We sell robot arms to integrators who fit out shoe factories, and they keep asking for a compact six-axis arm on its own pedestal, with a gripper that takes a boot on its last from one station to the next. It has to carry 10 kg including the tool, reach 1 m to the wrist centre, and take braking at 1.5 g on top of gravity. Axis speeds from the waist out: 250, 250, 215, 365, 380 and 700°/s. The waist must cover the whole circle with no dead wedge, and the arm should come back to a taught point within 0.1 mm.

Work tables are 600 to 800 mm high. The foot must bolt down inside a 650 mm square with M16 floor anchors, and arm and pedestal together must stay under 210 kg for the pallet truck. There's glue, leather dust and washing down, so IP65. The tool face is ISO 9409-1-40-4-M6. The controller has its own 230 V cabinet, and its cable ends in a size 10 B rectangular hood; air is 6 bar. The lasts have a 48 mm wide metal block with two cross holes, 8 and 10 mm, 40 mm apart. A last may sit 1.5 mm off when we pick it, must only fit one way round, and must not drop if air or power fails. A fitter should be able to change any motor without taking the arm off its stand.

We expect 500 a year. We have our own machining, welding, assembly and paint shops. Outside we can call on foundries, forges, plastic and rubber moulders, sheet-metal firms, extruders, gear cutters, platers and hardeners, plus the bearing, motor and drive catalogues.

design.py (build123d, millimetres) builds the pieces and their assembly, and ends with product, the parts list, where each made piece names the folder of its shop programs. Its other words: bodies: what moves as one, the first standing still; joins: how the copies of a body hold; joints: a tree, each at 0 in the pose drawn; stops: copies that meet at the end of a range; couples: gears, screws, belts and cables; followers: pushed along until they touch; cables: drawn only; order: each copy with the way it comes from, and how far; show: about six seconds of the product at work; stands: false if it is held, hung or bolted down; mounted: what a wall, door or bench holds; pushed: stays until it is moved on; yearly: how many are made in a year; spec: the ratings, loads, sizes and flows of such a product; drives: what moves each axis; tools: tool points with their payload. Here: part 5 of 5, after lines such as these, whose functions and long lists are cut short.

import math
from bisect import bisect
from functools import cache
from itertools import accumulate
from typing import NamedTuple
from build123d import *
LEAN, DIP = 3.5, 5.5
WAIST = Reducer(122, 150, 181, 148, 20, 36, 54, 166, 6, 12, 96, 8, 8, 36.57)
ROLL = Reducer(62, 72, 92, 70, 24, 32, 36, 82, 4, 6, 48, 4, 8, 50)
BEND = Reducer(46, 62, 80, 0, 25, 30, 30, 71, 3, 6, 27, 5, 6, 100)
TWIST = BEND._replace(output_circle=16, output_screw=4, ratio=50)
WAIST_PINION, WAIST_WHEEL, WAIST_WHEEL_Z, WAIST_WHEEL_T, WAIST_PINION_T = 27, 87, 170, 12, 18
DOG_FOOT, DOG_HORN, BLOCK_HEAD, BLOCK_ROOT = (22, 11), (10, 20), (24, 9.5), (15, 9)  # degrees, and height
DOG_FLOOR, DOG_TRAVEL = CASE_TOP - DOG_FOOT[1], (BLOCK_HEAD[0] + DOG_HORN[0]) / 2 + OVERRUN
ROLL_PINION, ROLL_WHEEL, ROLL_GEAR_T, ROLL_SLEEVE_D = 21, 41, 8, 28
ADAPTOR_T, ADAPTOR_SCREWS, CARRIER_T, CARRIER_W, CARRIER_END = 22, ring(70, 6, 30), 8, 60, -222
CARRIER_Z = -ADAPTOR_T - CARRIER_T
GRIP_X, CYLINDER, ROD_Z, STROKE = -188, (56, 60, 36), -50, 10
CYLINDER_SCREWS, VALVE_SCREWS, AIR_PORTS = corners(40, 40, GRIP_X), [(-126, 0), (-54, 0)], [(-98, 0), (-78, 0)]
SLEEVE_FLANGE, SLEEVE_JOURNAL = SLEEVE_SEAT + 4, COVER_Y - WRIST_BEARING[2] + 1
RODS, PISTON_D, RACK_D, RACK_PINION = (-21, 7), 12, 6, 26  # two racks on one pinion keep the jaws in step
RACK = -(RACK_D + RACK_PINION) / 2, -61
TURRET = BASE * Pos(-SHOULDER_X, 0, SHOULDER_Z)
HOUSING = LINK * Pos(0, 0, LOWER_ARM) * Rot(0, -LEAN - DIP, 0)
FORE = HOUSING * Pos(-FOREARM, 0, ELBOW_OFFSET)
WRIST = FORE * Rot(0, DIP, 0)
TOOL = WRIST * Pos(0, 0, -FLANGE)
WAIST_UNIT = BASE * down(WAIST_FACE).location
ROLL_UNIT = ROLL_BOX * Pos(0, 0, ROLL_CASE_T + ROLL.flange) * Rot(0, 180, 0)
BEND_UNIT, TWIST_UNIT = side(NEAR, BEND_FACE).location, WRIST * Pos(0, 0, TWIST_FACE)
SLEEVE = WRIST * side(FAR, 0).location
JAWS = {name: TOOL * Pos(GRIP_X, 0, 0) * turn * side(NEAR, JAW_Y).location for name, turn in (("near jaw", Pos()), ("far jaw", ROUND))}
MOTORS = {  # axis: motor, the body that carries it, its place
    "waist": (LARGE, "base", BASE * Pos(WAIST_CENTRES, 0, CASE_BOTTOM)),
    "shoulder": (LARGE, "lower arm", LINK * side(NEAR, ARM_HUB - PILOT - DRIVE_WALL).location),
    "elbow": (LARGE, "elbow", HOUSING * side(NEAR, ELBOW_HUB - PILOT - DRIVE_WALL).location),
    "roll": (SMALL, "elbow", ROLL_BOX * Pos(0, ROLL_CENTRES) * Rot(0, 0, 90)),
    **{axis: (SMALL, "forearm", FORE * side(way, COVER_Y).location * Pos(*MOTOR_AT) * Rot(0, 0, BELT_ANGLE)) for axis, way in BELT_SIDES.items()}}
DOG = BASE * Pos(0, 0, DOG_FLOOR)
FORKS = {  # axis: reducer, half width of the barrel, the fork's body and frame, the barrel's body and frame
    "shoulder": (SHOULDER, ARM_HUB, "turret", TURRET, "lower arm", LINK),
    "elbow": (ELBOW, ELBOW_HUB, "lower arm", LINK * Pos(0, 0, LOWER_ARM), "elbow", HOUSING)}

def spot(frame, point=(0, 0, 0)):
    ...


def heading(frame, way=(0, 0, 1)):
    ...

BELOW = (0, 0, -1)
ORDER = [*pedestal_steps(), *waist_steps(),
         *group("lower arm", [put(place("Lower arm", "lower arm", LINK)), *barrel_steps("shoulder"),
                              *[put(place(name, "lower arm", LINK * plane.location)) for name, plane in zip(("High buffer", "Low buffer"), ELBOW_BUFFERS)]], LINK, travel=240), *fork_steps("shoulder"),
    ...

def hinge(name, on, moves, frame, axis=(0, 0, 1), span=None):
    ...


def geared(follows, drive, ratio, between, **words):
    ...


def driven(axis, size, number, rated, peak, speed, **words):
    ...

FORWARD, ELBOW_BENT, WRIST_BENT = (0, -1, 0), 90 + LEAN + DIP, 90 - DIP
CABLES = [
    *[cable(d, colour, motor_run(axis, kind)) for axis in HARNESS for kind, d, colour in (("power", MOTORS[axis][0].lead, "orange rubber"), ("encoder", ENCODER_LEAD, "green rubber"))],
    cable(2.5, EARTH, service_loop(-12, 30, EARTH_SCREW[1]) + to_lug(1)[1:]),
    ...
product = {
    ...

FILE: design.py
    # The ranges are the controller's. The waist's dog meets its buffers 2 degrees beyond, and shoulder and elbow meet theirs within 1 degree; the wrist has none
    "joints": [
        hinge("waist", "base", "turret", WAIST_UNIT, BELOW, [-180, 180]),
        hinge("shoulder", "turret", "lower arm", TURRET, FORWARD, [LEAN - 105, LEAN + 135]),
        hinge("elbow", "lower arm", "elbow", HOUSING, FORWARD, [-120 - ELBOW_BENT, 156 - ELBOW_BENT]),
        hinge("roll", "elbow", "forearm", ROLL_UNIT, BELOW, [-270, 270]),
        hinge("bend", "forearm", "wrist", WRIST, FORWARD, [-120 - WRIST_BENT, 120 - WRIST_BENT]),
        hinge("twist", "wrist", "flange", TWIST_UNIT, span=[-360, 360]),
        hinge("stop dog", "base", "stop dog", DOG * Pos(0, 0, DOG_FOOT[1] / 2), span=[-DOG_TRAVEL, DOG_TRAVEL]),
        *[{"name": jaw, "type": "slide", "on": "flange", "moves": jaw, "at": spot(frame, (0, ROD_Z, 0)), "axis": heading(frame), "range": [0, STROKE]} for jaw, frame in JAWS.items()],
        *[hinge(f"{axis} rotor", carrier, f"{axis} rotor", frame) for axis, (_, carrier, frame) in MOTORS.items()],
        hinge("waist input", "base", "waist input", WAIST_UNIT, BELOW), hinge("roll input", "elbow", "roll input", ROLL_UNIT, BELOW),
        hinge("bend input", "forearm", "bend input", FORE * BEND_UNIT), hinge("twist input", "wrist", "twist input", TWIST_UNIT),
        hinge("jaw pinion", "flange", "jaw pinion", TOOL * Pos(GRIP_X, 0, RACK[1])),
        hinge("bevel shaft", "wrist", "bevel shaft", SLEEVE * Pos(0, 0, SLEEVE_FLANGE))],
    "stops": [*[{"joint": "stop dog", "at": way * DOG_TRAVEL, "between": ["Stop dog-1", f"Dog buffer-{k}"]} for k, way in ((1, 1), (2, -1))],
              *[{"joint": jaw, "at": end, "between": [f"{moving}-{k}", fixed]} for k, jaw in enumerate(JAWS, 1)
                for end, moving, fixed in ((0, "Jaw pad", "Last block-1"), (STROKE, "Gripper slide", "Gripper cylinder-1"))]],
    "followers": [{"joint": "stop dog", "between": ["Stop dog-1", "Stop block-1"], "pushed": True}],
    "couples": [
        geared("waist input", "waist", -WAIST.ratio, ("Waist reducer input", "Waist reducer carrier"), unit=True),
        geared("waist rotor", "waist input", -WAIST_WHEEL / WAIST_PINION, ("Waist pinion", "Waist wheel")),
        # These two motors ride on their reducers' carriers, so they make one turn less than the catalogue's ratio
        *[geared(f"{axis} rotor", axis, r.ratio - 1, (f"{axis.title()} reducer input", f"{axis.title()} reducer carrier"), unit=True) for axis, (r, *_) in FORKS.items()],
        *[geared(f"{axis} input", axis, -r.ratio, (f"{axis.title()} reducer input", f"{axis.title()} reducer output"), unit=True) for axis, r in (("roll", ROLL), ("bend", BEND), ("twist", TWIST))],
        geared("roll rotor", "roll input", -ROLL_WHEEL / ROLL_PINION, ("Roll pinion", "Roll wheel")),
        geared("bevel shaft", "twist input", 1, ("Mitre gear-2", "Mitre gear-1")),
        geared("jaw pinion", "near jaw", math.degrees(2 / RACK_PINION), ("Gripper pinion", "Gripper slide-1"), unit=True),
        geared("far jaw", "jaw pinion", math.radians(RACK_PINION / 2), ("Gripper slide-2", "Gripper pinion"), unit=True),
        {"follows": "bend rotor", "drive": "bend input", "between": ["Pulley-1", "Pulley-2"], "belt": "Belt-1"},
        # This motor also turns once for each turn of the bend, to keep the flange still
        {"follows": "twist rotor", "drive": "bevel shaft", "between": ["Pulley-3", "Pulley-4"], "belt": "Belt-2"}],
    "drives": [driven("waist", "Large", 1, 265, 660, 250), driven("shoulder", "Large", 2, 305, 900, 250), driven("elbow", "Large", 3, 200, 500, 215),
               driven("roll", "Small", 1, 27, 73, 365), driven("bend", "Small", 2, 27, 56, 380), driven("twist", "Small", 3, 16, 34, 700, **{"with": "bend"}),
               {"joint": "near jaw", "by": ["Gripper cylinder-1", "Gripper slide-1"], "rated": 140, "peak": 150, "speed": 100}],  # all four pistons, through the racks: 70 N a jaw
    "tools": [{"on": "Tool flange-1", "at": spot(TOOL), "payload_kg": 10}],
    "cables": CABLES,
    "order": ORDER,
    "show": [{"move": {"waist": -90, "shoulder": 30, "elbow": -4, "bend": -26, "twist": 30}, "seconds": 1.3},
             {"move": {"near jaw": 6}, "seconds": 0.3},
             {"move": {"near jaw": 0}, "seconds": 0.3},
             {"move": {"waist": -10, "shoulder": 5, "elbow": -25, "bend": -10, "twist": 0}, "seconds": 1.2},
             {"move": {"waist": 20, "roll": 45, "bend": -35, "twist": -45}, "seconds": 0.9},
             {"move": {"waist": 95, "shoulder": 25, "elbow": -10, "roll": 0, "bend": -15, "twist": 20}, "seconds": 1.2},
             {"move": {"waist": 0, "shoulder": 0, "elbow": 0, "bend": 0, "twist": 0}, "seconds": 1.2}],
    "stands": False,
    "mounted": ["Floor plate-1"],  # by four M16 floor anchors
    # The mass is an estimate: 80 kg of aluminium arm, 94 of pedestal, 4 of gripper and boot.
    "spec": {"grams": 178000, "volts": 230, "ip": 65, "mates": [["Tool flange-1", "PCD 40"]],
             "loads": [{"on": "Tool flange-1", "newtons": 250, "way": [0, 0, -1], "at": spot(TOOL)}],  # the payload, braked at 1.5 g
             # The passages end in the valve's ports: the insides of valve and cylinder are as sold
             "flows": [{"of": "air", "bar": 6, "in": spot(TOOL, (x, y, 10 - ADAPTOR_T)), "out": spot(TOOL, (x, y, CARRIER_Z - 3)), "bore": 2} for x, y in AIR_PORTS]}}
